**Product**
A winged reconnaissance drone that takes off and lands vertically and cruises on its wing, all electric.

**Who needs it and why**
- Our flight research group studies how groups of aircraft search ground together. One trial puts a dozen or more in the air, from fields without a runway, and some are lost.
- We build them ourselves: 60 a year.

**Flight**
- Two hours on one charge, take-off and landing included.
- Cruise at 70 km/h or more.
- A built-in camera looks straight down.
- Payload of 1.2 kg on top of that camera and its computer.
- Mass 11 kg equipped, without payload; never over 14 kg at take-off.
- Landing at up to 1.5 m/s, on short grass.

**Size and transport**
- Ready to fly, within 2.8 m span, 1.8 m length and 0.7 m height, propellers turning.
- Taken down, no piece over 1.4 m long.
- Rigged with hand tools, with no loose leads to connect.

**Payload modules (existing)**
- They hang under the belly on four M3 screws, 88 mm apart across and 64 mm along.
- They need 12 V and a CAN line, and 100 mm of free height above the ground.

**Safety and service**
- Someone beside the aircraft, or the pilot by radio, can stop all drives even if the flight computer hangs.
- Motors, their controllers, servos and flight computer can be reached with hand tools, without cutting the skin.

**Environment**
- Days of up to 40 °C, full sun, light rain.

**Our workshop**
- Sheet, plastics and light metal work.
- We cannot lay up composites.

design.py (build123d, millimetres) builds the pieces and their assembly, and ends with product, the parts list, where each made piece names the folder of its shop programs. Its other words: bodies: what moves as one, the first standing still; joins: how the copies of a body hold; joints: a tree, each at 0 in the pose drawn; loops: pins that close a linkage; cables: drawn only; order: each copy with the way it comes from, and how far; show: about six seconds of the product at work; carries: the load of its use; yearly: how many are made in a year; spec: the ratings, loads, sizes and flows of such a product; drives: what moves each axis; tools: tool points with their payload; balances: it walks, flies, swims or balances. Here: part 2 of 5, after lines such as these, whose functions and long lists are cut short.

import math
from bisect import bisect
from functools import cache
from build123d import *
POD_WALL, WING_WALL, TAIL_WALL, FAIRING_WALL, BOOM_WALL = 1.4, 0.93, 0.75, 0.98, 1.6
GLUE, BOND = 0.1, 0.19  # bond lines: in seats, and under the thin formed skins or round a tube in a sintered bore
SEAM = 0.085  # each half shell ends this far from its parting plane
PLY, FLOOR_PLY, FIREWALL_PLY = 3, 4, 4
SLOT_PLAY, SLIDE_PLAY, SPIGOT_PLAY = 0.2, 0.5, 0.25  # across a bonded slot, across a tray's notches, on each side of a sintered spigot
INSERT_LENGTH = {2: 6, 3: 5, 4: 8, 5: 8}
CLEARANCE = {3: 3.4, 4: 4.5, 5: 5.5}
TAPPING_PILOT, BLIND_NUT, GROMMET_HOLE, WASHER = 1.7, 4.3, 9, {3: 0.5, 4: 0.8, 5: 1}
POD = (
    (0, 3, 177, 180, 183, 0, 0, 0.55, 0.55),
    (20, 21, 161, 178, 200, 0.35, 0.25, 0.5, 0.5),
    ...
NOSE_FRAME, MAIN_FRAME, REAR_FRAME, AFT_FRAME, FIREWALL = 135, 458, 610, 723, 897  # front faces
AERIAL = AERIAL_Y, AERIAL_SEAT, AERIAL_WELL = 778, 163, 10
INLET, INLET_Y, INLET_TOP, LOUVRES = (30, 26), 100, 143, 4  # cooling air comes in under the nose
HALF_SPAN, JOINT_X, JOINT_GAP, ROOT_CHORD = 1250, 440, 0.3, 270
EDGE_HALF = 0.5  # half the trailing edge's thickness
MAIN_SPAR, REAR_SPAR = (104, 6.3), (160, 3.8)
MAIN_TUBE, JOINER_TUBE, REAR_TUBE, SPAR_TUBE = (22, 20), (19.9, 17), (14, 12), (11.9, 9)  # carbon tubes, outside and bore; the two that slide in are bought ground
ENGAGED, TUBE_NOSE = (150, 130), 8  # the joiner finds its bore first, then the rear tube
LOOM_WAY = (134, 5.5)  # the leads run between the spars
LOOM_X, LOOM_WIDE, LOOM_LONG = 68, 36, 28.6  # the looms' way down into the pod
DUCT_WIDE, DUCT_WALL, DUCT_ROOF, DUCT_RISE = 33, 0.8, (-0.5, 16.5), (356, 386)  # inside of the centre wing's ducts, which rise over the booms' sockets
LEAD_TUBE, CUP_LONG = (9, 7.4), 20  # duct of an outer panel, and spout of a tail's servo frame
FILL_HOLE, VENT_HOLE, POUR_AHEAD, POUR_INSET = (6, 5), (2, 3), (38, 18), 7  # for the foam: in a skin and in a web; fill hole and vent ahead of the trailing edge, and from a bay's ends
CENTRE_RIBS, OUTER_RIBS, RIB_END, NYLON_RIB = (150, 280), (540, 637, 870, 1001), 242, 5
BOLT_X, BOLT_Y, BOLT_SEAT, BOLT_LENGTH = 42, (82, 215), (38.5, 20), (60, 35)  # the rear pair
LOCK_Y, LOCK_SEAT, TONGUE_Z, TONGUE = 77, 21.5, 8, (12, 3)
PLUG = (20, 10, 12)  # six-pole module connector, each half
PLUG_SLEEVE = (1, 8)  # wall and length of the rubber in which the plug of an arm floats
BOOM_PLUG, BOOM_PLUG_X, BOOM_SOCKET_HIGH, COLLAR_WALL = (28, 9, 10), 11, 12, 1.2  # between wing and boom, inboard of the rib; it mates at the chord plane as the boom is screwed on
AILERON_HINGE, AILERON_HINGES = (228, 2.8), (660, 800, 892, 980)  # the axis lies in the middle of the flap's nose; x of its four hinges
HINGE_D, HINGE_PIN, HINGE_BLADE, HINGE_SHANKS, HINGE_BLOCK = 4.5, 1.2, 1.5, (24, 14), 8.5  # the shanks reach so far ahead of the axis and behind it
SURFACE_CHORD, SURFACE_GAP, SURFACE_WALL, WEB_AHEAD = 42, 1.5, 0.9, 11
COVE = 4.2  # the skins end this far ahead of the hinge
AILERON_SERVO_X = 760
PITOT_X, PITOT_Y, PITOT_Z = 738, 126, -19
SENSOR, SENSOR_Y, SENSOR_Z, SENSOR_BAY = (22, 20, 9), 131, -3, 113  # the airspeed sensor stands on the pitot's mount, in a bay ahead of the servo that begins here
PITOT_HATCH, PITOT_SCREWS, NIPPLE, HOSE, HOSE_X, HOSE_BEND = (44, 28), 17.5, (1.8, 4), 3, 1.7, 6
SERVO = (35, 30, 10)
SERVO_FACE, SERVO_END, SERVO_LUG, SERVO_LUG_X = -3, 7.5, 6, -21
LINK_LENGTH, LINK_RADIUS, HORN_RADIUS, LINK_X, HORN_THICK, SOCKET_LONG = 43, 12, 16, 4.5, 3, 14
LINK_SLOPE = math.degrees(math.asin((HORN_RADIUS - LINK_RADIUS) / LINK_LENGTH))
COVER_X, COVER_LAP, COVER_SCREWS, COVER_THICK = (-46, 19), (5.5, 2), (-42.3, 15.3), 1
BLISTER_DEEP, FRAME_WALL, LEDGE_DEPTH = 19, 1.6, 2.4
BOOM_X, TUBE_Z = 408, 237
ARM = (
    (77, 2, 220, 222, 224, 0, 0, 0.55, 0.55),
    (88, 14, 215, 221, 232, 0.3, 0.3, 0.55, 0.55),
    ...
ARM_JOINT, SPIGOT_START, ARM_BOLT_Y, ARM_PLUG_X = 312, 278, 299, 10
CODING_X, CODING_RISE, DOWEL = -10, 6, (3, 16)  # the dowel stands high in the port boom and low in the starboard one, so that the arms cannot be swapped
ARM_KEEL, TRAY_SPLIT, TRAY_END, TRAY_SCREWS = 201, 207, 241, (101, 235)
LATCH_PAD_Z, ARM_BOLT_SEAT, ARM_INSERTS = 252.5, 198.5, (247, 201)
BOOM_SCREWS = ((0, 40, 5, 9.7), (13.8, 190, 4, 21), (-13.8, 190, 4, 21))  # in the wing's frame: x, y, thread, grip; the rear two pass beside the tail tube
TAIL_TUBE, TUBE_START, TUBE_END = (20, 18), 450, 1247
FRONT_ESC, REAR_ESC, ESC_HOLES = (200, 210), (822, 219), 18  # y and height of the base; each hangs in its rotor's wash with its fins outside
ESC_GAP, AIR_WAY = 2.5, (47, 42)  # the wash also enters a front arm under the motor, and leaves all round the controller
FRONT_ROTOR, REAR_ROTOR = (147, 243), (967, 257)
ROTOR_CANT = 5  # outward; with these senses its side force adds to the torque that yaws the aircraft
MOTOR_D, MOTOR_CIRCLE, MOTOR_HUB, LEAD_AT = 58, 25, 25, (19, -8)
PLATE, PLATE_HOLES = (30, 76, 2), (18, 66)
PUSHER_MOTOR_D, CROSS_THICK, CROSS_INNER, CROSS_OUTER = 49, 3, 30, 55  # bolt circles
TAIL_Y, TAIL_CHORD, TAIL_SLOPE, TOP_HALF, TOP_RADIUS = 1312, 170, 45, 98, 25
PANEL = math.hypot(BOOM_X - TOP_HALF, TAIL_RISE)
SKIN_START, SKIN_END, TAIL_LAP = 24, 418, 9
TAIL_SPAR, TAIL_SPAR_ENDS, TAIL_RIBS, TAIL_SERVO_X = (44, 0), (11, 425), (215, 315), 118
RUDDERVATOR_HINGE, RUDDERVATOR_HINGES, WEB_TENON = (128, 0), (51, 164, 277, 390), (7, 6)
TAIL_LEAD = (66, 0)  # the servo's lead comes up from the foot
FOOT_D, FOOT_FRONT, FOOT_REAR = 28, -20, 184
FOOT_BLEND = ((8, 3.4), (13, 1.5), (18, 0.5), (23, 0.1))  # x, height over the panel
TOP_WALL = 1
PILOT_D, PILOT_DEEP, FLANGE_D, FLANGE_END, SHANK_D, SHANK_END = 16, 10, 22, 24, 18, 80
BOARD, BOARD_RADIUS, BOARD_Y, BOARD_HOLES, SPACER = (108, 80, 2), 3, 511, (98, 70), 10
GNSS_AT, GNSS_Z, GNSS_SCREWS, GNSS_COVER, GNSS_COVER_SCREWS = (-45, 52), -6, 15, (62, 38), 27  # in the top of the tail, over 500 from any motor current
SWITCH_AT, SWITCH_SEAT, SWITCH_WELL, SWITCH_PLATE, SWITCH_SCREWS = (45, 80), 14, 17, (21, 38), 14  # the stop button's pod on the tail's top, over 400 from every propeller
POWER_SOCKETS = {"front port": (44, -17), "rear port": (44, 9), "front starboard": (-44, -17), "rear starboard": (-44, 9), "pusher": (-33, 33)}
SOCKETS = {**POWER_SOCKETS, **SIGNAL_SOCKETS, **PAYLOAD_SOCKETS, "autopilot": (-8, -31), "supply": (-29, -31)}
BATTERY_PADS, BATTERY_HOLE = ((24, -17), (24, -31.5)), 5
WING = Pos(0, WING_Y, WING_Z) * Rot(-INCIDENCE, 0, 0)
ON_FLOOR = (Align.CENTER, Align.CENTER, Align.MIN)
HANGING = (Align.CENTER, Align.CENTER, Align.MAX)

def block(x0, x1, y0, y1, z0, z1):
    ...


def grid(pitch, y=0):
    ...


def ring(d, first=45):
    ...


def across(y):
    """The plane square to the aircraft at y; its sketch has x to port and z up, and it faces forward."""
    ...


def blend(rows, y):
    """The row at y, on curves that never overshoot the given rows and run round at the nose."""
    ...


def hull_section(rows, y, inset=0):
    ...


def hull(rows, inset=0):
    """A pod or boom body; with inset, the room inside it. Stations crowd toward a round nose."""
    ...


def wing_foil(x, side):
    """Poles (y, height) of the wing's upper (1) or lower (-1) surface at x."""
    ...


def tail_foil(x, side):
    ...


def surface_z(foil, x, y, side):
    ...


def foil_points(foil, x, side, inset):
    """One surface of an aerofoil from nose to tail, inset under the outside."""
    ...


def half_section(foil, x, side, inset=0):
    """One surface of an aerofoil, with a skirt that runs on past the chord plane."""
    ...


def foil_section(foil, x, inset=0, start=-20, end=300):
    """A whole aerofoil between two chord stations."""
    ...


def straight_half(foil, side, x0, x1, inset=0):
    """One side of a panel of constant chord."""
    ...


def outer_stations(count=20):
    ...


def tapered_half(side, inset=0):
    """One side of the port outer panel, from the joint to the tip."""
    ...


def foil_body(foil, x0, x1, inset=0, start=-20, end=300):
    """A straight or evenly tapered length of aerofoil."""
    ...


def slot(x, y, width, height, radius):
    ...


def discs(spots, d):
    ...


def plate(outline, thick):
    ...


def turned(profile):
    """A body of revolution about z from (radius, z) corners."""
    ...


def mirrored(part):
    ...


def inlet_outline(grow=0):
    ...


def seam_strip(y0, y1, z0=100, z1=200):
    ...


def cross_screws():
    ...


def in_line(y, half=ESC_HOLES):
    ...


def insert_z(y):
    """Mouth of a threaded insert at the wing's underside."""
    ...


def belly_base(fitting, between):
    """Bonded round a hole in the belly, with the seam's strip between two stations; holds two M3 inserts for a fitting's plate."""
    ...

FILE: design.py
def make_aerial_base():
    return belly_base(AERIAL, (AFT_FRAME + PLY, FIREWALL))


def make_inlet_frame():
    """Backs the seam round the nose, and frames the air inlet, whose slats overlap against spray."""
    pitch = INLET[1] / LOUVRES
    with BuildPart() as way:
        extrude(inlet_outline(), INLET_TOP + 1)
        with Locations(Pos(0, INLET_Y, INLET_TOP - 4)), GridLocations(0, pitch, 1, LOUVRES):
            Box(INLET[0] + 2, 1.5 * pitch, 1, rotation=(45, 0, 0), mode=Mode.SUBTRACT)
    with BuildPart() as base:
        add(plate(inlet_outline(2.5), INLET_TOP))
        add(hull(POD, POD_WALL + GLUE), mode=Mode.INTERSECT)
        add(seam_strip(0, NOSE_FRAME, 110, 230))
        add(way.part, mode=Mode.SUBTRACT)
    return base.part


def make_cross_mount():
    inner = ring(CROSS_INNER)
    with BuildSketch() as cross:
        Circle(CROSS_INNER / 2)
        for a, b in zip(inner, cross_screws()):
            SlotCenterPoint((Vector(a) + Vector(b)) / 2, b, 9.5)
        Circle(6, mode=Mode.SUBTRACT)
        add(discs(inner, CLEARANCE[4]), mode=Mode.SUBTRACT)
        add(discs(cross_screws(), CLEARANCE[3]), mode=Mode.SUBTRACT)
    return plate(cross.sketch, CROSS_THICK)


def make_power_board():
    with BuildSketch() as board:
        RectangleRounded(*BOARD[:2], BOARD_RADIUS)
        add(discs(grid(BOARD_HOLES), 3.2), mode=Mode.SUBTRACT)
        add(discs(BATTERY_PADS, BATTERY_HOLE), mode=Mode.SUBTRACT)
        for name, spot in POWER_SOCKETS.items():
            add(Pos(spot) * Rot(0, 0, 90 * (name == "pusher")) * discs(in_line(0, 3.6), 4.5), mode=Mode.SUBTRACT)
        add(Pos(SOCKETS["supply"]) * discs([(k * 3.96, 0) for k in (-1, 0, 1)], 1.7), mode=Mode.SUBTRACT)  # JST VH
    return plate(board.sketch, BOARD[2])


# ======== Wing and tail panels
CENTRE_END = JOINT_X - JOINT_GAP
WING_ROOM, TAIL_ROOM = WING_WALL + BOND, TAIL_WALL + BOND
AILERON_SPAN = (OUTER_RIBS[1] + PLY, OUTER_RIBS[3])
RUDDERVATOR_SPAN = (SKIN_START + TAIL_LAP, SKIN_END - TAIL_LAP)
# A control station: aerofoil, skin, spar, hinge, span, x of the servo's arm, whether the servo's case lies aft of its output, x of the hinges, and the front of the servo's frame
AILERON = (wing_foil, WING_WALL, REAR_SPAR, AILERON_HINGE, AILERON_SPAN, AILERON_SERVO_X, 1, AILERON_HINGES, SENSOR_BAY)
RUDDERVATOR = (tail_foil, TAIL_WALL, TAIL_SPAR, RUDDERVATOR_HINGE, RUDDERVATOR_SPAN, TAIL_SERVO_X, -1, RUDDERVATOR_HINGES, TAIL_SPAR[0] - 9)
BOOM_RIB_FACE, ROOT_RIB_FACE = BOOM_X - NYLON_RIB / 2, JOINT_X + JOINT_GAP + PLY


def frame_box(station):
    """A servo's frame in plan: x from, x to, front and rear."""
    return station[5] + COVER_X[0] - 3, station[5] + COVER_X[1] + 3, station[8], station[3][0] - WEB_AHEAD


def bays(start, end, *walls):
    """The stretches from start to end between walls (x from, x to)."""
    edges = [start, *(x for wall in sorted(walls) for x in wall), end]
    return list(zip(edges[::2], edges[1::2]))


def ribs_at(*stations):
    return [(x, x + PLY) for x in stations]


# Each bay of foam has a fill hole at one end and a vent at the other: in the lower skin, or in the web where a flap hides them
PORT_BAYS = bays(BOLT_X + NYLON_RIB / 2, BOOM_RIB_FACE, *ribs_at(*CENTRE_RIBS))
CENTRE_BAYS = [(NYLON_RIB / 2 - BOLT_X, BOLT_X - NYLON_RIB / 2), *PORT_BAYS, *((-a, -b) for a, b in PORT_BAYS)]
OUTER_BAYS = [*bays(ROOT_RIB_FACE, OUTER_RIBS[1], *ribs_at(OUTER_RIBS[0])), (OUTER_RIBS[3] + PLY, HALF_SPAN - 30)]


def pour_spots(bay_list, end):
    """x and y of the fill holes (end 0) or the vents (end 1)."""
    stations = [bay[end] + math.copysign(POUR_INSET, bay[1 - end] - bay[end]) for bay in bay_list]
    return [(x, round(wing_foil(abs(x), -1)[-1].X) - POUR_AHEAD[end]) for x in stations]


def skin(outer, room, side, x0, x1, openings, bay_list=()):
    """A formed half shell, trimmed at the chord plane and at its ends, with routed openings and drilled vents."""
    with BuildPart() as shell:
        add(outer)
        add(block(x0, x1, -10, 310, *sorted((side * SEAM, side * 40))), mode=Mode.INTERSECT)
        add(room, mode=Mode.SUBTRACT)
        for outline in [*openings, *(discs([spot], VENT_HOLE[0]) for spot in pour_spots(bay_list, 1))]:
            extrude(outline, 40, both=True, mode=Mode.SUBTRACT)
    return shell.part


def fill_holes(bay_list):
    return [discs([spot], FILL_HOLE[0]) for spot in pour_spots(bay_list, 0)]


def centre_openings(side):
    bolts = [discs([(s * BOLT_X, y)], 6) for s in (1, -1) for y in BOLT_Y]
    if side > 0:
        return bolts + [discs([(s * BOOM_X, LOCK_Y)], 7) for s in (1, -1)]
    looms = [slot(s * x, LOOM_WAY[0], LOOM_WIDE, long, radius) for s in (1, -1) for x, long, radius in ((LOOM_X, LOOM_LONG, 5), (BOOM_X, DUCT_WIDE, 2.2))]
    return bolts + [discs([(s * BOOM_X + x, y)], 6) for s in (1, -1) for x, y, _, _ in BOOM_SCREWS] + looms + fill_holes(CENTRE_BAYS)


def centre_half(side, inset=0):
    with BuildPart() as body:
        loft([Plane.YZ.offset((JOINT_X + 10 + inset) * k / 5) * half_section(wing_foil, 0, side, inset) for k in range(-5, 6)])
    return body.part


def centre_skin(side):
    return skin(centre_half(side), centre_half(side, WING_WALL), side, -CENTRE_END, CENTRE_END, centre_openings(side), CENTRE_BAYS * (side < 0))


def make_centre_upper_skin():
    return centre_skin(1)


def make_centre_lower_skin():
    return centre_skin(-1)


def make_loom_grommet():
    """Lines the edge of a loom's way in the centre wing's lower skin, about x = 0."""
    def way(grow):
        return slot(0, LOOM_WAY[0], LOOM_WIDE + 2 * grow, LOOM_LONG + 2 * grow, 5 + grow)

    with BuildPart() as groove:
        add(straight_half(wing_foil, -1, -30, 30))
        add(straight_half(wing_foil, -1, -31, 31, WING_WALL), mode=Mode.SUBTRACT)
        extrude(way(0), 20, both=True, mode=Mode.SUBTRACT)
    with BuildPart() as grommet:
        extrude(way(2), -20)
        extrude(way(-0.8), -20, mode=Mode.SUBTRACT)
        add(straight_half(wing_foil, -1, -30, 30, -0.8), mode=Mode.INTERSECT)
        add(straight_half(wing_foil, -1, -30, 30, WING_WALL + 0.8), mode=Mode.SUBTRACT)
        add(groove.part, mode=Mode.SUBTRACT)
    return grommet.part


def servo_axis(station):
    y, z = station[3]
    return Vector(station[5], y - LINK_LENGTH * math.cos(math.radians(LINK_SLOPE)), z)


def servo_bay(station):
    """y from front to rear of the servo with its lugs."""
    y, way = servo_axis(station).Y, station[6]
    return sorted((y - way * (SERVO_END + SERVO_LUG), y + way * (SERVO[1] - SERVO_END + SERVO_LUG)))


def cover_outline(station, grow=0):
    x, (y0, y1) = station[5], servo_bay(station)
    y0, y1 = y0 - COVER_LAP[0], y1 + COVER_LAP[1]
    return slot(x + sum(COVER_X) / 2, (y0 + y1) / 2, COVER_X[1] - COVER_X[0] + 2 * grow, y1 - y0 + 2 * grow, 3 + grow)


def surface_opening(station):
    hinge, (x0, x1) = station[3], station[4]
    return slot((x0 + x1) / 2, hinge[0] - COVE + 40, x1 - x0 + 0.4, 80, 2.2)


def pitot_hatch(grow=0):
    return slot(PITOT_X, SENSOR_Y, PITOT_HATCH[0] + 2 * grow, PITOT_HATCH[1] + 2 * grow, 3 + grow)


@cache
def outer_skin(side, pitot=False):
    openings = [surface_opening(AILERON)] + [cover_outline(AILERON, 0.3), *fill_holes(OUTER_BAYS)] * (side < 0) + [pitot_hatch(0.3)] * pitot
    return skin(tapered_half(side), tapered_half(side, WING_WALL), side, JOINT_X + JOINT_GAP, HALF_SPAN + 1, openings, OUTER_BAYS * (side < 0))


def make_port_upper_skin():
    return outer_skin(1)


def make_port_lower_skin():
    return outer_skin(-1, pitot=True)


def make_starboard_upper_skin():
    return mirrored(outer_skin(1))


def make_starboard_lower_skin():
    return mirrored(outer_skin(-1))


def rib_outline(foil, x, room, end, tubes, windows=(), slots=()):
    """tubes: (y and z, diameter) of what is bonded in it; windows: (y, length) of lightening holes; slots: (y, z, length, height)."""
    with BuildSketch() as rib:
        add(foil_section(foil, x, room, end=end))
        for at, d in tubes:
            add(discs([at], d + SLOT_PLAY), mode=Mode.SUBTRACT)
        for y, long in windows:
            top = min(surface_z(foil, x, v, 1) for v in (y - long / 2 + 2, y + long / 2 - 2)) - room - 3
            bottom = max(surface_z(foil, x, v, -1) for v in (y - long / 2 + 2, y + long / 2 - 2)) + room + 3
            add(slot(y, (top + bottom) / 2, long, top - bottom, min(long, top - bottom) * 0.4), mode=Mode.SUBTRACT)
        for y, z, long, high in slots:
            with Locations((y, z)):
                Rectangle(long, high, mode=Mode.SUBTRACT)
    return rib.sketch


CENTRE_TUBES = ((MAIN_SPAR, MAIN_TUBE[0]), (REAR_SPAR, REAR_TUBE[0]))
OUTER_TUBES = ((MAIN_SPAR, JOINER_TUBE[0]), (REAR_SPAR, SPAR_TUBE[0]))
PLUG_SLOT = (*LOOM_WAY, PLUG[0] + GLUE, PLUG[1] + GLUE)


def tongue_slot(play):
    return LOCK_Y, TONGUE_Z + TONGUE[1] / 2, TONGUE[0] + play, TONGUE[1] + play


def make_centre_rib():
    """Notched from below for the looms' duct."""
    slots = [(LOOM_WAY[0], DUCT_ROOF[0] + DUCT_WALL + GLUE - 10, DUCT_WIDE + 2 * DUCT_WALL + SLOT_PLAY, 20), (LOOM_WAY[0], 9.5, 28, 11)]
    return plate(rib_outline(wing_foil, 0, WING_ROOM, RIB_END, CENTRE_TUBES, [(32, 26), (70, 36), (190, 34)], slots), PLY)


def make_end_rib():
    return plate(rib_outline(wing_foil, 0, WING_ROOM, RIB_END, CENTRE_TUBES, slots=[PLUG_SLOT, tongue_slot(0.6)]), PLY)


def make_root_rib():
    return plate(rib_outline(wing_foil, JOINT_X + JOINT_GAP + PLY, WING_ROOM, RIB_END, OUTER_TUBES, slots=[PLUG_SLOT, tongue_slot(SLOT_PLAY)]), PLY)


def make_joiner_rib():
    return plate(rib_outline(wing_foil, OUTER_RIBS[0] + PLY, WING_ROOM, RIB_END, OUTER_TUBES, [(68, 36), (134, 32), (190, 34)]), PLY)


def make_inner_hinge_rib():
    return plate(rib_outline(wing_foil, OUTER_RIBS[1] + PLY, WING_ROOM, RIB_END, OUTER_TUBES, [(76, 22), (134, 32), (190, 34)]), PLY)


def make_outer_rib():
    return plate(rib_outline(wing_foil, OUTER_RIBS[2] + PLY, WING_ROOM, AILERON_HINGE[0] - WEB_AHEAD, OUTER_TUBES[1:], [(132, 30), (188, 32)]), PLY)


def make_outer_hinge_rib():
    return plate(rib_outline(wing_foil, OUTER_RIBS[3] + PLY, WING_ROOM, RIB_END, OUTER_TUBES[1:], [(186, 28)]), PLY)


def make_tail_rib():
    return plate(rib_outline(tail_foil, 0, TAIL_ROOM, RUDDERVATOR_HINGE[0] - WEB_AHEAD, [(TAIL_SPAR, SPAR_TUBE[0])], [(25, 16), (76, 40)]), PLY)


BOLT_POSTS = [(y, 13, 13) for y in BOLT_Y]
BOOM_POSTS = [(BOOM_SCREWS[0][1], 13, 13), (BOOM_SCREWS[1][1], 2 * BOOM_SCREWS[1][0] + 11, 11), (LOCK_Y, 12, 18)]


def post(x, y, wide, long, grow=0):
    outline = discs([(x, y)], wide + 2 * grow) if wide == long else slot(x, y, wide + 2 * grow, long + 2 * grow, 4)
    return Pos(0, 0, -35) * plate(outline, 70)


def post_rib(posts, windows, end=RIB_END):
    """A nylon rib of the centre wing, with upright posts (y, width, length) that take the screws' squeeze."""
    with BuildPart() as rib:
        add([post(0, *size) for size in posts])
        add(block(-NYLON_RIB / 2, NYLON_RIB / 2, -5, end, -35, 35))
        add(foil_body(wing_foil, -22, 22, WING_ROOM, end=end + 1), mode=Mode.INTERSECT)
        for at, d in CENTRE_TUBES:
            extrude(Plane.YZ * discs([at], d + 2 * BOND), 22, both=True, mode=Mode.SUBTRACT)
            for way in (1, -1):
                with Locations(Pos(way * NYLON_RIB / 2, *at) * Rot(0, -90 * way, 0)):
                    Cone(d / 2 + BOND + 0.6, d / 2, BOND + 0.6, align=ON_FLOOR, mode=Mode.SUBTRACT)
        for window in windows:
            extrude(Plane.YZ * slot(*window, 4), 12, both=True, mode=Mode.SUBTRACT)
    return rib.part


def make_bolt_rib():
    with BuildPart() as rib:
        add(post_rib(BOLT_POSTS, [(48, 5, 44, 17), (*LOOM_WAY, 32, 13)]))
        extrude(discs([(0, y) for y in BOLT_Y], CLEARANCE[5]), 40, both=True, mode=Mode.SUBTRACT)
    return rib.part


def make_boom_rib():
    """It dams the foam, so it has pockets for windows; the duct ends on the one through which the aileron's lead passes."""
    with BuildPart() as rib:
        add(post_rib(BOOM_POSTS, [(LOOM_WAY[0], 8, 24, 17)], RIB_END + 14))
        for pocket in ((21, 2.5, 20, 15), (57, 5, 16, 21), (212, 4, 26, 8.2)):
            for way in (1, -1):
                extrude(Plane.YZ.offset(way * 0.8) * slot(*pocket, 3), way * NYLON_RIB, mode=Mode.SUBTRACT)
        for x, y, d, _ in BOOM_SCREWS:
            extrude(Pos(0, 0, insert_z(y) + 12) * discs([(x, y)], d + 1), -20, mode=Mode.SUBTRACT)
        y, z, wide, high = tongue_slot(0.6)
        add(block(-12, 12, y - wide / 2, y + wide / 2, z - high / 2, z + high / 2), mode=Mode.SUBTRACT)
        with Locations((0, LOCK_Y, LOCK_SEAT)):
            Cylinder(3.5, 5, align=ON_FLOOR, mode=Mode.SUBTRACT)
            Cylinder(CLEARANCE[3] / 2, 40, align=HANGING, mode=Mode.SUBTRACT)
        with Locations((0, LOCK_Y, TONGUE_Z - 2)):
            Cylinder(2, 20, align=HANGING, mode=Mode.SUBTRACT)
    return rib.part


def make_lock_tongue():
    """Bonded through the root rib; the thumb screw passes through its eye at the origin."""
    shoulder, half = JOINT_X + JOINT_GAP + PLY - BOOM_X, TONGUE[0] / 2
    edge = [(-5.5, half - 2), (-2, half), (shoulder, half), (shoulder, half + 6), (shoulder + 6, half + 6)]
    with BuildSketch() as tongue:
        Polygon(*[(x, -y) for x, y in edge], *reversed(edge), align=None)
        Circle(CLEARANCE[3] / 2, mode=Mode.SUBTRACT)
    return plate(tongue.sketch, TONGUE[1])


def tube_nose(tube):
    """Bonded in the end of a tube that plugs in; its cone finds the bore from 3 off. The tube's end is z = 0."""
    r, bore = tube[0] / 2 - 0.3, tube[1] / 2 - BOND
    return turned([(r - 4, -TUBE_NOSE), (r - 3, -TUBE_NOSE), (r, -1), (r, 0), (bore, 0), (bore, TUBE_NOSE - 0.5), (bore - 0.5, TUBE_NOSE), (bore - 1.4, TUBE_NOSE), (bore - 1.4, 0)])


def make_joiner_nose():
    return tube_nose(JOINER_TUBE)


def make_spar_nose():
    return tube_nose(SPAR_TUBE)


def core_section(foil, x, inset):
    """The room between two skins, back to where it is 1 high."""
    upper, lower = (foil_points(foil, x, side, inset)[1:] for side in (1, -1))
    high = [(a - b).Y for a, b in zip(upper[-2:], lower[-2:])]
    for points in (upper, lower):
        points[-1] = points[-2] + (points[-1] - points[-2]) * max((high[0] - 1) / (high[0] - high[1]), 0.3)
    with BuildSketch(Plane.YZ.offset(x)) as section:
        with BuildLine():
            for points in (upper, lower):
                add(Edge.make_spline(points))
            for k in (0, -1):
                Line(upper[k], lower[k])
        make_face()
    return section.sketch


def foam_core(sections, start, tubes, ribs, rooms):
    """Rigid foam that holds the skins against buckling and backs their seam. It is poured bay by bay, while the panel stands on its nose between two formers.

    Ducts and servo frames stay in and keep it from leads and plugs; tape shuts the tubes' ends, the tongue's slot and the hinges' holes. A bay is full when
    foam shows at its vent. Then the holes in the skin get their plugs, and the others a drop of epoxy.

    ribs: (x, thickness, y and z of the window through which the foam runs on)."""
    with BuildPart() as core:
        loft(sections)
        for at, d, x1 in tubes:
            extrude(Plane.YZ.offset(start) * discs([at], d + SLOT_PLAY), x1 - start, mode=Mode.SUBTRACT)
        for x, thick, window in ribs:
            with BuildSketch(Plane.YZ.offset(x - GLUE)):
                Rectangle(600, 80)
                add(slot(*window, 12, 5, 2), mode=Mode.SUBTRACT)
            extrude(amount=thick + 2 * GLUE, mode=Mode.SUBTRACT)
        for room in rooms:
            add(room, mode=Mode.SUBTRACT)
    return core.part


def loom_way(grow):
    """The inside of the port duct of the centre wing, open below and at its outer end."""
    start, end, (low, high) = LOOM_X - LOOM_WIDE / 2 - 2.5 - grow, BOOM_X, (z + grow for z in DUCT_ROOF)
    with BuildPart() as room:
        with BuildSketch(across(LOOM_WAY[0])):
            Polygon((start, -20), (end, -20), (end, high), (DUCT_RISE[1] - grow / 2, high), (DUCT_RISE[0] - grow / 2, low), (start, low), align=None)
        extrude(amount=DUCT_WIDE / 2 + grow, both=True)
    return room.part


@cache
def make_port_loom_duct():
    """A channel bonded over the looms on the lower skin, from the pod's way to the boom rib; there it holds the boom's socket. It stays in the foam."""
    y, (long, wide, _), x = LOOM_WAY[0], BOOM_PLUG, BOOM_X - BOOM_PLUG_X
    with BuildPart() as duct:
        add(loom_way(DUCT_WALL))
        add(loom_way(0), mode=Mode.SUBTRACT)
        add(block(x - wide / 2, BOOM_X, y - DUCT_WIDE / 2, y + DUCT_WIDE / 2, 0.5, BOOM_SOCKET_HIGH + COLLAR_WALL))
        add(block(x - wide, BOOM_X, y - long / 2 - GLUE, y + long / 2 + GLUE, 0, BOOM_SOCKET_HIGH + GLUE), mode=Mode.SUBTRACT)
        add(foil_body(wing_foil, BOLT_X, BOOM_RIB_FACE - GLUE, WING_ROOM, y - 20, y + 20), mode=Mode.INTERSECT)
    return duct.part


def make_starboard_loom_duct():
    return mirrored(make_port_loom_duct())


def cup_and_tube(grow, d, start=0):
    """Along z from the root rib, to the inside of the servo's frame."""
    with BuildPart() as body:
        extrude(Pos(0, 0, start) * slot(0, 0, PLUG[0] + 2 * grow, PLUG[1] + 2 * grow, grow), CUP_LONG + grow - start)
        Cylinder(d / 2, frame_box(AILERON)[0] + FRAME_WALL - ROOT_RIB_FACE, align=ON_FLOOR)
    return body.part


def make_lead_duct():
    """Stays in the foam of an outer panel: a cup bonded round the back of the plug, and a tube to the servo's frame."""
    with BuildPart() as duct:
        add(cup_and_tube(BOND + DUCT_WALL, LEAD_TUBE[0]))
        add(cup_and_tube(BOND, LEAD_TUBE[1]), mode=Mode.SUBTRACT)
    return duct.part


def servo_room(station):
    """What a servo's frame, the rear web and the hinges' shanks keep free of foam."""
    (y, z), (start, end), (x0, x1, front, rear) = station[3], station[4], frame_box(station)
    shanks = Pos(0, y, 0) * Rot(90, 0, 0) * plate(discs([(x, z) for x in station[7]], HINGE_D + GLUE), HINGE_SHANKS[0] + 1)
    return [block(x0 - GLUE, x1 + GLUE, front - GLUE, 300, -30, 30), block(start - PLY, end + PLY, rear - GLUE, 300, -30, 30), shanks]


def make_centre_core():
    x, window, duct = BOOM_RIB_FACE - GLUE, (61, 5), loom_way(DUCT_WALL + GLUE)
    ribs = [*((s * BOLT_X - NYLON_RIB / 2, NYLON_RIB, window) for s in (1, -1)), *((s * (u + PLY / 2) - PLY / 2, PLY, window) for s in (1, -1) for u in CENTRE_RIBS)]
    posts = [post(s * u, *size, SLOT_PLAY) for s in (1, -1) for u, sizes in ((BOLT_X, BOLT_POSTS), (BOOM_X, BOOM_POSTS)) for size in sizes]
    return foam_core([core_section(wing_foil, u, WING_ROOM) for u in (-x, x)], -x, [(*tube, x) for tube in CENTRE_TUBES], ribs, [duct, mirrored(duct), *posts])


@cache
def make_port_core():
    root = ROOT_RIB_FACE + GLUE
    tubes = [(*OUTER_TUBES[0], AILERON_SPAN[0]), (*OUTER_TUBES[1], AILERON_SPAN[1] + PLY)]
    ribs = [(x, PLY, window) for x, window in zip(OUTER_RIBS, ((68, 5), (76, 5), (132, 4), (186, 3.5)))]
    rooms = [Pos(ROOT_RIB_FACE, *LOOM_WAY) * Location(Plane.YZ) * cup_and_tube(BOND + DUCT_WALL + GLUE, LEAD_TUBE[0] + SLOT_PLAY),
             block(root - 1, root + 7, LOCK_Y - 13, LOCK_Y + 13, TONGUE_Z - 1, TONGUE_Z + 4), *servo_room(AILERON)]
    return foam_core([core_section(wing_foil, x, WING_ROOM) for x in (root, *outer_stations()[1:-2])], root, tubes, ribs, rooms)


def make_starboard_core():
    return mirrored(make_port_core())


def make_tail_core():
    span = (RUDDERVATOR_SPAN[0] + GLUE, RUDDERVATOR_SPAN[1] - GLUE)
    tubes = [(TAIL_SPAR, SPAR_TUBE[0], span[1]), (TAIL_LEAD, LEAD_TUBE[0], frame_box(RUDDERVATOR)[0])]
    return foam_core([core_section(tail_foil, x, TAIL_WALL + GLUE) for x in span], span[0], tubes, [(x, PLY, (76, 0)) for x in TAIL_RIBS], servo_room(RUDDERVATOR))


def rear_web(station, bond, ribs):
    """The plywood strip that closes the skins ahead of a control surface and carries its hinges, with a fill hole and a vent for each bay."""
    foil, wall, _, hinge, (x0, x1) = station[:5]
    y = hinge[0] - WEB_AHEAD + PLY
    corners = [(x, surface_z(foil, x, y, side) - side * (wall + bond)) for x, side in ((x0, -1), (x1, -1), (x1, 1), (x0, 1))]
    with BuildSketch() as web:
        Polygon(*corners, align=None)
        add(discs([(x, hinge[1]) for x in station[7]], HINGE_D + GLUE), mode=Mode.SUBTRACT)
        for start, end in bays(x0, x1, frame_box(station)[:2], *ribs_at(*ribs)):
            add([discs([(start + POUR_INSET, hinge[1])], FILL_HOLE[1]), discs([(end - POUR_INSET, hinge[1])], VENT_HOLE[1])], mode=Mode.SUBTRACT)
    return plate(web.sketch, PLY)


def make_aileron_web():
    return rear_web(AILERON, 1.5 * GLUE, OUTER_RIBS[2:3])


def make_tail_web():
    """With a tenon that is bonded in the tail top."""
    with BuildPart() as web:
        add(rear_web(RUDDERVATOR, 0, TAIL_RIBS))
        add(plate(slot(RUDDERVATOR_SPAN[1] + WEB_TENON[0] / 2 - 1, 0, WEB_TENON[0] + 2, WEB_TENON[1], 0.9), PLY))
    return web.part


def surface_section(station, x, wall=0, chord=SURFACE_CHORD):
    """A flap in section, or the hollow inside its wall. Its nose is round about the hinge, and turns between the ends of the skins."""
    foil, (y, z) = station[0], station[3]
    radius = min(side * (surface_z(foil, x, y, side) - z) for side in (1, -1))
    share = chord / SURFACE_CHORD
    nose = [(y, z + side * (radius - wall)) for side in (1, -1)]
    edge = [(y + chord, (1 - share) * (z + side * radius) + side * (share * EDGE_HALF - wall)) for side in (1, -1)]
    with BuildSketch(Plane.YZ.offset(x)) as section:
        with BuildLine():
            Polyline(nose[0], *edge, nose[1])
            ThreePointArc(nose[1], (y - radius + wall, z), nose[0])
        make_face()
    return section.sketch

@cache
def control_surface(station):
    """A hollow flap with its horn and a solid block for each hinge, in the frame of its wing or tail panel. The powder leaves by holes in its nose."""
    (y, z), (x0, x1), horn_x = station[3:6]
    x0, x1, eye_z, under = x0 + SURFACE_GAP, x1 - SURFACE_GAP, z - HORN_RADIUS, surface_z(station[0], horn_x, y, -1)
    solid = [(horn_x - HORN_THICK / 2, horn_x + HORN_THICK / 2), *((x - HINGE_BLOCK / 2, x + HINGE_BLOCK / 2) for x in station[7])]
    half = HINGE_D / 2 + 0.6
    with BuildPart() as flap:
        loft([surface_section(station, x) for x in (x0, x1)], ruled=True)
        with BuildSketch(Plane.YZ.offset(horn_x - HORN_THICK / 2)):
            Polygon((y, under + 2), (y - 2.6, eye_z + 1), (y + 2, eye_z - 2.4), (y + 22, under / 2 + 0.4), align=None)
        extrude(amount=HORN_THICK)
        eye = Plane.YZ.offset(horn_x + HORN_THICK / 2)
        extrude(eye * discs([(y, eye_z)], 6.6), -INSERT_LENGTH[2])
        extrude(eye * discs([(y, eye_z)], 3), -INSERT_LENGTH[2], mode=Mode.SUBTRACT)
        for start, end in bays(x0 + 1.2, x1 - 1.2, *solid):
            loft([surface_section(station, x, SURFACE_WALL, 32) for x in (start, end)], ruled=True, mode=Mode.SUBTRACT)
            stations = (start + 5, end - 5) if end - start > 20 else ((start + end) / 2,)
            extrude(across(y) * discs([(x, z) for x in stations], 4.2), 8, mode=Mode.SUBTRACT)
        for x in station[7]:
            with BuildSketch(Plane.YZ.offset(x)), Locations((y, z)):  # the fork swings in this pocket
                Polygon((half, -half), (half, half), (0, half), (-8, half + 4.5), (-8, -half - 4.5), (0, -half), align=None)
            extrude(amount=half - 0.2, both=True, mode=Mode.SUBTRACT)
            with Locations(Pos(x, y, z) * Rot(-90, 0, 0)):
                add(turned(hinge_shank(0, HINGE_SHANKS[1], GLUE / 2)), mode=Mode.SUBTRACT)
    return flap.part


def hinge_shank(start, end, play=0):
    """Profile of a hinge's shank, with its point."""
    r = HINGE_D / 2 + play
    return [(0, start), (r, start), (r, end - 3), (r - 1.2, end + 4 * play), (0, end + 4 * play)]


def make_port_aileron():
    return control_surface(AILERON)


def make_starboard_aileron():
    return mirrored(make_port_aileron())


def make_starboard_ruddervator():
    return control_surface(RUDDERVATOR)


def make_port_ruddervator():
    return mirrored(make_starboard_ruddervator())


def lug_spots(station):
    y0, y1 = servo_bay(station)
    return [(station[5] + SERVO_LUG_X, y) for y in (y0 + 2.7, y1 - 2.7)]


def cover_spots(station):
    """The cover's screws, with the height of their seats."""
    y = sum(servo_bay(station)) / 2
    return [(station[5] + x, y, surface_z(station[0], station[5] + x, y, -1) - 0.2) for x in COVER_SCREWS]


def pitot_spots():
    """The screws of the pitot's mount, with the height of their seats."""
    return [(x, SENSOR_Y, surface_z(wing_foil, x, SENSOR_Y, -1) - 0.2) for x in (PITOT_X - PITOT_SCREWS, PITOT_X + PITOT_SCREWS)]


@cache
def servo_frame(station, pitot=False):
    """A closed box between the skins, bonded on the spar; it keeps the foam out, and carries the servo by its lugs, and the covers on ledges.

    On the wing the lead comes into a roofed bay ahead of the spar, and goes on over it; in the tail it comes up a spout from the foot."""
    foil, wall, spar, (_, z) = station[:4]
    (y0, y1), (x0, x1, front, rear) = servo_bay(station), frame_box(station)
    left, right, spots = x0 + FRAME_WALL, x1 - FRAME_WALL, cover_spots(station) + pitot_spots() * pitot

    def under(depth, *outlines):
        """What lies within depth of the lower surface."""
        with BuildPart() as layer:
            for outline in outlines:
                extrude(outline, -30)
            add(foil_body(foil, x0 - 1, x1 + 1, depth, front - 3, rear + 3), mode=Mode.SUBTRACT)
        return layer.part

    with BuildPart() as room:
        add([block(left, right, front + 1, y0 - 7, -30, 30), block(left, right, y0 - 4, y1 + 2, -30, 30)])
        if station is AILERON:
            add(block(x0, x1, front, y0 - 7, 0, 30) - foil_body(foil, x0 - 1, x1 + 1, wall + BOND + DUCT_WALL, front - 3, rear + 3), mode=Mode.SUBTRACT)
            add(block(x0 + 11, x0 + 19, y0 - 7, y0 - 4, spar[1] + SPAR_TUBE[0] / 2 + 0.5, 30))
        else:
            add(block(left, right, y1 + 3.6, rear, -30, 30))
        add(under(LEDGE_DEPTH, cover_outline(station, 2), *[pitot_hatch(3.5)] * pitot), mode=Mode.SUBTRACT)
        add(block(x0 + 10, x1 - 10, y0 - 0.5, y1 + 0.5, -30, 0))
        if pitot:
            extrude(slot(PITOT_X, SENSOR_Y, SENSOR[0] + 4, SENSOR[1] + 4, 2), -30)
        for (lug_x, _), (a, b) in zip(lug_spots(station), ((y0 - 5, y0 + SERVO_LUG - 0.4), (y1 - SERVO_LUG + 0.4, y1 + 3))):
            add(block(lug_x - 5, lug_x + 5, a, b, z + 0.75, 31), mode=Mode.SUBTRACT)
        for x, y, seat in spots:
            extrude(Pos(0, 0, seat + 8.5) * discs([(x, y)], 5.6), -30, mode=Mode.SUBTRACT)
    with BuildPart() as frame:
        add(foil_body(foil, x0, x1, wall + BOND, front, rear))
        add(room.part, mode=Mode.SUBTRACT)
        add(under(COVER_THICK + 0.15, cover_outline(station, 0.3), *[pitot_hatch(0.3)] * pitot), mode=Mode.SUBTRACT)
        extrude(Plane.YZ.offset(x0) * discs([spar], SPAR_TUBE[0] + 2 * BOND), x1 - x0, mode=Mode.SUBTRACT)
        if station is AILERON:
            extrude(Plane.YZ.offset(x0) * discs([LOOM_WAY], LEAD_TUBE[0] + 2 * BOND), FRAME_WALL, mode=Mode.SUBTRACT)
        else:
            foot = RUDDERVATOR_SPAN[0] - 3
            extrude(Plane.YZ.offset(foot) * discs([TAIL_LEAD], LEAD_TUBE[0]), x0 - foot)
            extrude(Plane.YZ.offset(foot) * discs([TAIL_LEAD], LEAD_TUBE[1]), left - foot, mode=Mode.SUBTRACT)
        extrude(Pos(0, 0, z) * discs(lug_spots(station), TAPPING_PILOT), 20, mode=Mode.SUBTRACT)
        with Locations(*spots):
            Cylinder(TAPPING_PILOT / 2, 9, align=ON_FLOOR, mode=Mode.SUBTRACT)
    return frame.part


@cache
def servo_cover(station):
    """Lies flush in the skin, with a blister over the servo's arm that is open to the rear."""
    foil, x, axis = station[0], station[5], servo_axis(station)
    x0, x1, (y0, y1) = x + COVER_X[0] - 3, x + COVER_X[1] + 3, servo_bay(station)
    rear, deep = y1 + 1.9, axis.Z - BLISTER_DEEP

    def blister(inset):
        with BuildPart() as body:
            with BuildSketch(Plane.YZ.offset(x - 3.5 + inset)):
                with BuildLine():
                    nose = max(y0 - 1, axis.Y - 26) + 1.5 * inset
                    ThreePointArc((nose, axis.Z - 8), ((nose + axis.Y - 3) / 2 - 1, deep + 2.4 + inset), (axis.Y - 3, deep + inset))
                    Polyline((axis.Y - 3, deep + inset), (rear + 8 * inset, deep + inset), (rear + 8 * inset, axis.Z - 3), (nose, axis.Z - 3), (nose, axis.Z - 8))
                make_face()
            extrude(amount=13.5 - 2 * inset)
            fillet(body.edges().filter_by(lambda e: e.center().Z < axis.Z - 11 and abs(e.tangent_at(0.5).X) < 0.1), 2 - inset)
        return body.part

    with BuildPart() as cover:
        add(foil_body(foil, x0, x1, 0, y0 - 8, y1 + 8))
        extrude(cover_outline(station), -30, mode=Mode.INTERSECT)
        add(blister(0))
        for spot in cover_spots(station):
            with Locations(spot):
                Cylinder(2.8, 3, align=ON_FLOOR)
        add(foil_body(foil, x0 - 1, x1 + 1, COVER_THICK, y0 - 9, y1 + 9), mode=Mode.SUBTRACT)
        add(blister(0.9), mode=Mode.SUBTRACT)
        extrude(discs([spot[:2] for spot in cover_spots(station)], 2.5), -30, mode=Mode.SUBTRACT)
    return cover.part


def make_port_servo_frame():
    return servo_frame(AILERON, pitot=True)


def make_starboard_servo_frame():
    return mirrored(servo_frame(AILERON))


def make_port_servo_cover():
    return servo_cover(AILERON)


def make_starboard_servo_cover():
    return mirrored(servo_cover(AILERON))


def make_starboard_tail_frame():
    return servo_frame(RUDDERVATOR)


def make_port_tail_frame():
    return mirrored(servo_frame(RUDDERVATOR))


def make_starboard_tail_cover():
    return servo_cover(RUDDERVATOR)


def make_port_tail_cover():
    return mirrored(servo_cover(RUDDERVATOR))


def make_pitot_mount():
    """A pylon under a flush hatch, which comes off with probe, hoses and sensor; the hoses rise inside it."""
    front, (x0, x1) = PITOT_Y - 26, (PITOT_X + s * (PITOT_HATCH[0] / 2 + 2) for s in (-1, 1))
    with BuildPart() as hatch:
        extrude(pitot_hatch(), -30)
        add(foil_body(wing_foil, x0, x1, 0, front - 5, SENSOR_Y + 20), mode=Mode.INTERSECT)
        for spot in pitot_spots():
            with Locations(spot):
                Cylinder(2.8, 3, align=ON_FLOOR)
        add(foil_body(wing_foil, x0 - 1, x1 + 1, COVER_THICK, front - 6, SENSOR_Y + 21), mode=Mode.SUBTRACT)
    with BuildPart() as rails:
        for x in (PITOT_X - SENSOR[0] / 2 + 2, PITOT_X + SENSOR[0] / 2 - 2):
            extrude(Pos(0, 0, SENSOR_Z) * slot(x, SENSOR_Y, 3, SENSOR[1] - 2, 1), -10)
        add(foil_body(wing_foil, x0, x1, 0.5, front - 5, SENSOR_Y + 20), mode=Mode.INTERSECT)
    with BuildPart() as mount:
        with BuildSketch(Plane.XY.offset(PITOT_Z)):
            with Locations((PITOT_X, PITOT_Y - 6)):
                SlotOverall(34, 11, rotation=90)
        extrude(amount=16)
        with Locations(Pos(PITOT_X, front, PITOT_Z) * Rot(-90, 0, 0)):
            add(turned([(0, 0), (4.5, 0), (6.5, 5), (6.5, 33), (3, 41), (0, 41)]))
        add(foil_body(wing_foil, x0, x1, 0.5, front - 5, SENSOR_Y + 20), mode=Mode.SUBTRACT)
        add(foil_body(wing_foil, x0, x1, -GLUE, front - 5, SENSOR_Y - PITOT_HATCH[1] / 2 + 1), mode=Mode.SUBTRACT)
        add([hatch.part, rails.part])
        extrude(across(front) * discs([(PITOT_X, PITOT_Z)], 6 + GLUE), -21, mode=Mode.SUBTRACT)
        extrude(Pos(0, 0, PITOT_Z - 3) * slot(PITOT_X, SENSOR_Y - 3.5, 7.4, 15, 2.5), 20, mode=Mode.SUBTRACT)
        extrude(discs([spot[:2] for spot in pitot_spots()], 2.5), -30, mode=Mode.SUBTRACT)
    return mount.part


def tail_openings(side):
    return [surface_opening(RUDDERVATOR)] + [cover_outline(RUDDERVATOR, 0.3)] * (side < 0)


@cache
def tail_skin(side):
    outer, room = straight_half(tail_foil, side, SKIN_START - 10, SKIN_END + 10), straight_half(tail_foil, side, 0, SKIN_END + 20, TAIL_WALL)
    return skin(outer, room, side, SKIN_START + 0.2, SKIN_END - 0.2, tail_openings(side))


def make_tail_outer_skin():
    return tail_skin(1)


def make_starboard_tail_inner_skin():
    return tail_skin(-1)


def make_port_tail_inner_skin():
    return mirrored(tail_skin(-1))


def panel_sockets(x0, x1):
    """What a tail panel's end needs: the spar's seat, and beside it hollows, which a wall shuts against the foam."""
    web = RUDDERVATOR_HINGE[0] - WEB_AHEAD
    with BuildPart() as sockets:
        for start, end in ((6, TAIL_SPAR[0] - 8), (TAIL_SPAR[0] + 8, web - 2), (web + PLY + 2, RUDDERVATOR_HINGE[0] + 14)):
            add(foil_body(tail_foil, x0, x1 - 1, 2, start, end))
        extrude(Plane.YZ.offset(x0) * discs([TAIL_SPAR], SPAR_TUBE[0] + 2 * BOND), x1 - x0)
    return sockets.part


def root_blend(side):
    """The fillet between a tail foot and its panel."""
    with BuildPart() as fillet_half:
        loft([Plane.YZ.offset(x) * half_section(tail_foil, 0, side, -high) for x, high in FOOT_BLEND])
        add(block(0, SKIN_START, -10, TAIL_CHORD - 8, *sorted((0, side * 20))), mode=Mode.INTERSECT)
    return fillet_half.part


@cache
def make_tail_foot():
    r, start = FOOT_D / 2, SKIN_START + TAIL_LAP
    with BuildPart() as foot:
        with BuildSketch():
            with BuildLine():
                Polyline((0, FOOT_REAR), (0, FOOT_FRONT), (r - 2.5, FOOT_FRONT), (r, FOOT_FRONT + 14), (r, FOOT_REAR - 34))
                Bezier((r, FOOT_REAR - 34), (r, FOOT_REAR - 14), (r / 2, FOOT_REAR), (0, FOOT_REAR))
            make_face()
        revolve(axis=Axis.Y)
        add(foil_body(tail_foil, 0, SKIN_START))
        for side in (1, -1):
            add(root_blend(side))
        add(foil_body(tail_foil, SKIN_START, start, TAIL_ROOM, end=RUDDERVATOR_HINGE[0] + 16))
        seat = SHANK_END - (TAIL_Y - TUBE_END)
        with Locations(Rot(-90, 0, 0)):
            add(turned([(0, FOOT_FRONT), (SHANK_D / 2 + 0.7, FOOT_FRONT), (SHANK_D / 2 + BOND, FOOT_FRONT + 0.5), (SHANK_D / 2 + BOND, seat), (7, seat), (7, seat + 2), (r - 3.5, seat + 8), (r - 3.5, 52),
                        (r - 1.5, 56), (r - 1.5, FOOT_REAR - 34), (6, FOOT_REAR - 10), (0, FOOT_REAR - 10)]), mode=Mode.SUBTRACT)
        add(panel_sockets(5, start), mode=Mode.SUBTRACT)
        extrude(Plane.YZ.offset(start) * discs([TAIL_LEAD], LEAD_TUBE[0] + 2 * BOND), -2, mode=Mode.SUBTRACT)
    return foot.part


def make_tail_top():
    """The flat top with both corners; the panels' skins and spars are bonded on its ends."""
    tangent = TOP_RADIUS * math.tan(math.radians(TAIL_SLOPE / 2))
    flat, stub = TOP_HALF - tangent, PANEL - SKIN_END
    corner = Pos(TOP_HALF, 0, 0) * Rot(0, TAIL_SLOPE, 0)

    def bent(section):
        with BuildPart() as body:
            extrude(Plane.YZ * section, flat, dir=(1, 0, 0))
            revolve((Plane.YZ.offset(flat) * section).faces(), Axis((flat, 0, -TOP_RADIUS), (0, 1, 0)), TAIL_SLOPE)
        return body.part

    with BuildPart() as top:
        add(bent(foil_section(tail_foil, 0)))
        add(bent(foil_section(tail_foil, 0, TOP_WALL, end=154)), mode=Mode.SUBTRACT)
        add(corner * foil_body(tail_foil, tangent, stub))
        add(corner * foil_body(tail_foil, stub, stub + TAIL_LAP, TAIL_ROOM, end=RUDDERVATOR_HINGE[0] + 16))
        add(corner * panel_sockets(tangent - 0.5, stub + TAIL_LAP), mode=Mode.SUBTRACT)
        mortise = slot(RUDDERVATOR_HINGE[0] - WEB_AHEAD + PLY / 2, 0, PLY + GLUE, WEB_TENON[1] + GLUE, 0.1)
        extrude(corner * (Plane.YZ.offset(stub + TAIL_LAP) * mortise), -WEB_TENON[0] - 1, mode=Mode.SUBTRACT)
        mirror(about=Plane.YZ)
        extrude(Pos(0, 0, TOP_CROWN - 3.5) * discs([(0, TAIL_SPAR[0])], 9), 3)  # deepens the tail light's seat
        extrude(Pos(0, 0, SWITCH_SEAT - 9) * slot(*SWITCH_AT, *SWITCH_PLATE, 6), 9)  # the stop button's pod
        extrude(discs([SWITCH_AT], SWITCH_WELL), SWITCH_SEAT, mode=Mode.SUBTRACT)
        extrude(Pos(*SWITCH_AT, SWITCH_SEAT) * discs(in_line(0, SWITCH_SCREWS), 4), -INSERT_LENGTH[3] - 1, mode=Mode.SUBTRACT)
        add(receiver_ledge())
        add(receiver_lid(0.3), mode=Mode.SUBTRACT)
        extrude(slot(*GNSS_AT, GNSS[0] + 2, GNSS[1] + 2, 6), -15, mode=Mode.SUBTRACT)
        extrude(discs(gnss_spots(GNSS_COVER_SCREWS), TAPPING_PILOT), -15, mode=Mode.SUBTRACT)
        extrude(discs([(0, TAIL_SPAR[0])], 5 + GLUE), 15, clean=False, mode=Mode.SUBTRACT)
    return top.part


def gnss_spots(half):
    return [(GNSS_AT[0] + s * half, GNSS_AT[1]) for s in (1, -1)]


def gnss_seat():
    """Height of the screws' heads on the receiver's cover."""
    return surface_z(tail_foil, 0, GNSS_AT[1], -1) - 0.2


def receiver_ledge():
    """Backs the rim of the opening in the underside of the tail's top, with a post for each screw."""
    with BuildPart() as ledge:
        extrude(slot(*GNSS_AT, GNSS_COVER[0] + 4, GNSS_COVER[1] + 4, 6), -15)
        add(foil_body(tail_foil, -TOP_HALF, 0, COVER_THICK + 1.2, end=120), mode=Mode.SUBTRACT)
        extrude(discs(gnss_spots(GNSS_COVER_SCREWS), 6), 15, both=True)
        add(foil_body(tail_foil, -TOP_HALF, 0, 0.5, end=120), mode=Mode.INTERSECT)
    return ledge.part


def receiver_lid(grow=0):
    with BuildPart() as lid:
        extrude(slot(*GNSS_AT, GNSS_COVER[0] + 2 * grow, GNSS_COVER[1] + 2 * grow, 4 + grow), -15)
        add(foil_body(tail_foil, -TOP_HALF, 0, -grow, end=120), mode=Mode.INTERSECT)
        add(foil_body(tail_foil, -TOP_HALF, 0, COVER_THICK, end=120), mode=Mode.SUBTRACT)
    return lid.part


def make_receiver_cover():
    """Lies flush in the underside of the tail's top, and carries the satellite receiver on two pads."""
    seat = Pos(0, 0, gnss_seat())
    with BuildPart() as cover:
        add(receiver_lid())
        extrude(seat * discs(gnss_spots(GNSS_SCREWS), 8), GNSS_Z - gnss_seat())
        extrude(seat * discs(gnss_spots(GNSS_COVER_SCREWS), 5.6), 0.8)
        extrude(discs(gnss_spots(GNSS_SCREWS), CLEARANCE[3]), -15, mode=Mode.SUBTRACT)
        extrude(discs(gnss_spots(GNSS_COVER_SCREWS), 2.5), -15, mode=Mode.SUBTRACT)
    return cover.part


# ======== Booms, on their own centre line
ARM_CHINE = blend(ARM, ARM_JOINT)[2]


def arm_section(y, inset):
    return across(y) * hull_section(ARM, ARM_JOINT, inset)


def plug_seat(play):
    """The seat of a six-pole connector at the tip of the boom's spigot."""
    with BuildSketch(across(SPIGOT_START)) as seat:
        with Locations((ARM_PLUG_X, ARM_CHINE)):
            Rectangle(PLUG[1] + play, PLUG[0] + play)
    return seat.sketch


def coding_spot(side):
    return CODING_X, ARM_CHINE + side * CODING_RISE


def motor_base(rotor, side):
    """The middle of a lift motor's base on the port (1) or starboard (-1) boom."""
    return Pos(0, *rotor) * Rot(0, side * ROTOR_CANT, 0)


def motor_seat(rotor, side, lead_depth):
    """What is cut away for a lift motor: its room, the plate's pocket, four M3 inserts, screw heads and leads."""
    base, (y, z) = motor_base(rotor, side), rotor
    under = base * Pos(0, 0, -PLATE[2])
    with BuildPart() as room:
        with Locations(base):
            Cylinder(MOTOR_D / 2 + 1.5, 20, align=ON_FLOOR)
            Cylinder(16.5, 7, align=HANGING)
        extrude(under * slot(0, 0, PLATE[0] + 0.6, PLATE[1] + 0.6, 5), 15)
        extrude(under * discs(grid(PLATE_HOLES), 4), -INSERT_LENGTH[3] - 1)
        extrude(Pos(0, 0, z + 4) * slot(LEAD_AT[0], y + LEAD_AT[1] - 6, 6.4, 22, 3), -lead_depth - 3)
    return room.part


def latch_pad(y0, y1, ramp_front):
    """The raised pad on either side of the arm's joint."""
    low = (y0 - 14 * ramp_front, y1 + 14 * (not ramp_front))
    with BuildPart() as pad:
        loft([Pos(0, 0, 243) * slot(0, sum(low) / 2, 29, low[1] - low[0], 2), Pos(0, 0, LATCH_PAD_Z) * slot(0, (y0 + y1) / 2, 20, y1 - y0, 2)])
    return pad.part


def keel_box(inset=0):
    """The flat-bottomed housing under the front motor."""
    with BuildPart() as box:
        with BuildSketch(Plane.XY.offset(ARM_KEEL + inset)):
            with BuildLine():
                ThreePointArc((-12 + inset, 98), (0, 87 + inset), (12 - inset, 98))
                Polyline((12 - inset, 98), (18.5 - inset, 135), (17.5 - inset, 250 - inset), (-17.5 + inset, 250 - inset), (-18.5 + inset, 135), (-12 + inset, 98))
            make_face()
        extrude(amount=19 - inset, dir=(0, 0, 1))
        chamfer(box.edges().group_by(Axis.Z)[0], 2.5 - 0.6 * inset)
    return box.part


@cache
def arm_shell():
    y, z = FRONT_ROTOR
    with BuildPart() as inner:
        add(block(-32, 32, y - 42, y + 42, z - 10, 260))
        add(block(-25, 25, SPIGOT_START - 4, ARM_JOINT + 20, 190, 260))
        add(block(ARM_PLUG_X - 8, 25, SPIGOT_START - 2 * JOINT_GAP - PLUG_SLEEVE[1], SPIGOT_START, ARM_CHINE - 13, ARM_CHINE + 13))
        add(block(-4.5, 4.5, 70, TRAY_SCREWS[0] + 4.5, ARM_KEEL + 1, 216))
        add(block(-22, 4, TRAY_SCREWS[1] - 4.5, TRAY_END + 3, ARM_KEEL + 1, 215))
        for x, v in in_line(FRONT_ESC[0]):  # the controller hangs from two bridges
            add(block(-32, 32, v - 4, v + 4, FRONT_ESC[1], FRONT_ESC[1] + 2.5))
            extrude(Pos(0, 0, FRONT_ESC[1]) * discs([(x, v)], 7.6), 6.5)
    with BuildPart() as room:
        add([hull(ARM, BOOM_WALL), keel_box(BOOM_WALL)])
        add(inner.part, mode=Mode.SUBTRACT)
    with BuildPart() as shell:
        add([hull(ARM), keel_box(), latch_pad(262, ARM_JOINT + 5, True)])
        add(block(-40, 40, 60, ARM_JOINT - 0.5, 190, 260), mode=Mode.INTERSECT)
        add(room.part, mode=Mode.SUBTRACT)
        extrude(arm_section(SPIGOT_START - 2 * JOINT_GAP, BOOM_WALL), 50, dir=(0, 1, 0), mode=Mode.SUBTRACT)
        loft([arm_section(ARM_JOINT - 1.5, BOOM_WALL), arm_section(ARM_JOINT - 0.5, BOOM_WALL - 0.5)], mode=Mode.SUBTRACT)
    return shell.part


def front_arm(side):
    with BuildPart() as arm:
        add(arm_shell())
        add(block(-30, 30, 60, TRAY_END, 190, TRAY_SPLIT), mode=Mode.SUBTRACT)
        add(motor_seat(FRONT_ROTOR, side, 14), mode=Mode.SUBTRACT)
        extrude(Pos(0, 0, FRONT_ROTOR[1] + 4) * slot(0, FRONT_ROTOR[0], *AIR_WAY, 12), -17, mode=Mode.SUBTRACT)
        extrude(Pos(0, 0, FRONT_ESC[1]) * discs(in_line(FRONT_ESC[0]), 4), 6.5, mode=Mode.SUBTRACT)
        extrude(plug_seat(2 * PLUG_SLEEVE[0] + GLUE), PLUG[2], dir=(0, -1, 0), mode=Mode.SUBTRACT)
        extrude(across(SPIGOT_START) * discs([coding_spot(side)], DOWEL[0] + 1.5), 6, mode=Mode.SUBTRACT)
        extrude(Pos(0, 0, TRAY_SPLIT) * discs([(0, y) for y in TRAY_SCREWS], 4), 7, mode=Mode.SUBTRACT)
        with Locations((0, ARM_BOLT_Y, ARM_BOLT_SEAT)):
            Cylinder(5, 1.4, align=ON_FLOOR)
            Cylinder(CLEARANCE[4] / 2, 120, mode=Mode.SUBTRACT)
    return arm.part


def make_port_front_arm():
    return front_arm(1)


def make_starboard_front_arm():
    return front_arm(-1)


def make_controller_tray():
    """Closes the underside of the front arm, but for the window in which the controller's fins stand in the open air."""
    with BuildPart() as tray:
        add(arm_shell())
        add(block(-30, 30, 60, TRAY_END - 0.3, 190, TRAY_SPLIT), mode=Mode.INTERSECT)
        extrude(discs([(0, y) for y in TRAY_SCREWS], 6.4), ARM_KEEL, mode=Mode.SUBTRACT)
        extrude(discs([(0, y) for y in TRAY_SCREWS], CLEARANCE[3]), TRAY_SPLIT, mode=Mode.SUBTRACT)
        extrude(slot(0, FRONT_ESC[0], LIFT_ESC[0] + 2 * ESC_GAP, LIFT_ESC[1] + 2 * ESC_GAP, 3 + ESC_GAP), TRAY_SPLIT, mode=Mode.SUBTRACT)
    return tray.part


def boom_screw_seats():
    return [WING * Pos(x, y, insert_z(y) - grip) for x, y, _, grip in BOOM_SCREWS]


def tube_bore(y0, y1):
    """The bonded seat of the tail tube, with a lead-in at each end."""
    r = TAIL_TUBE[0] / 2 + BOND
    return Pos(0, 0, TUBE_Z) * Rot(-90, 0, 0) * turned([(0, y0), (r + 0.6, y0), (r, y0 + 0.6), (r, y1 - 0.6), (r + 0.6, y1), (0, y1)])


def tube_sleeve(y0, y1):
    with BuildPart() as sleeve:
        extrude(across(y0) * discs([(0, TUBE_Z)], TAIL_TUBE[0] + 4), y0 - y1)
    return sleeve.part


def plug_collar(side, grow, radius):
    """In the wing's plan: the boom's plug on one side of the tube."""
    return slot(side * BOOM_PLUG_X, LOOM_WAY[0], BOOM_PLUG[1] + 2 * grow, BOOM_PLUG[0] + 2 * grow, radius)
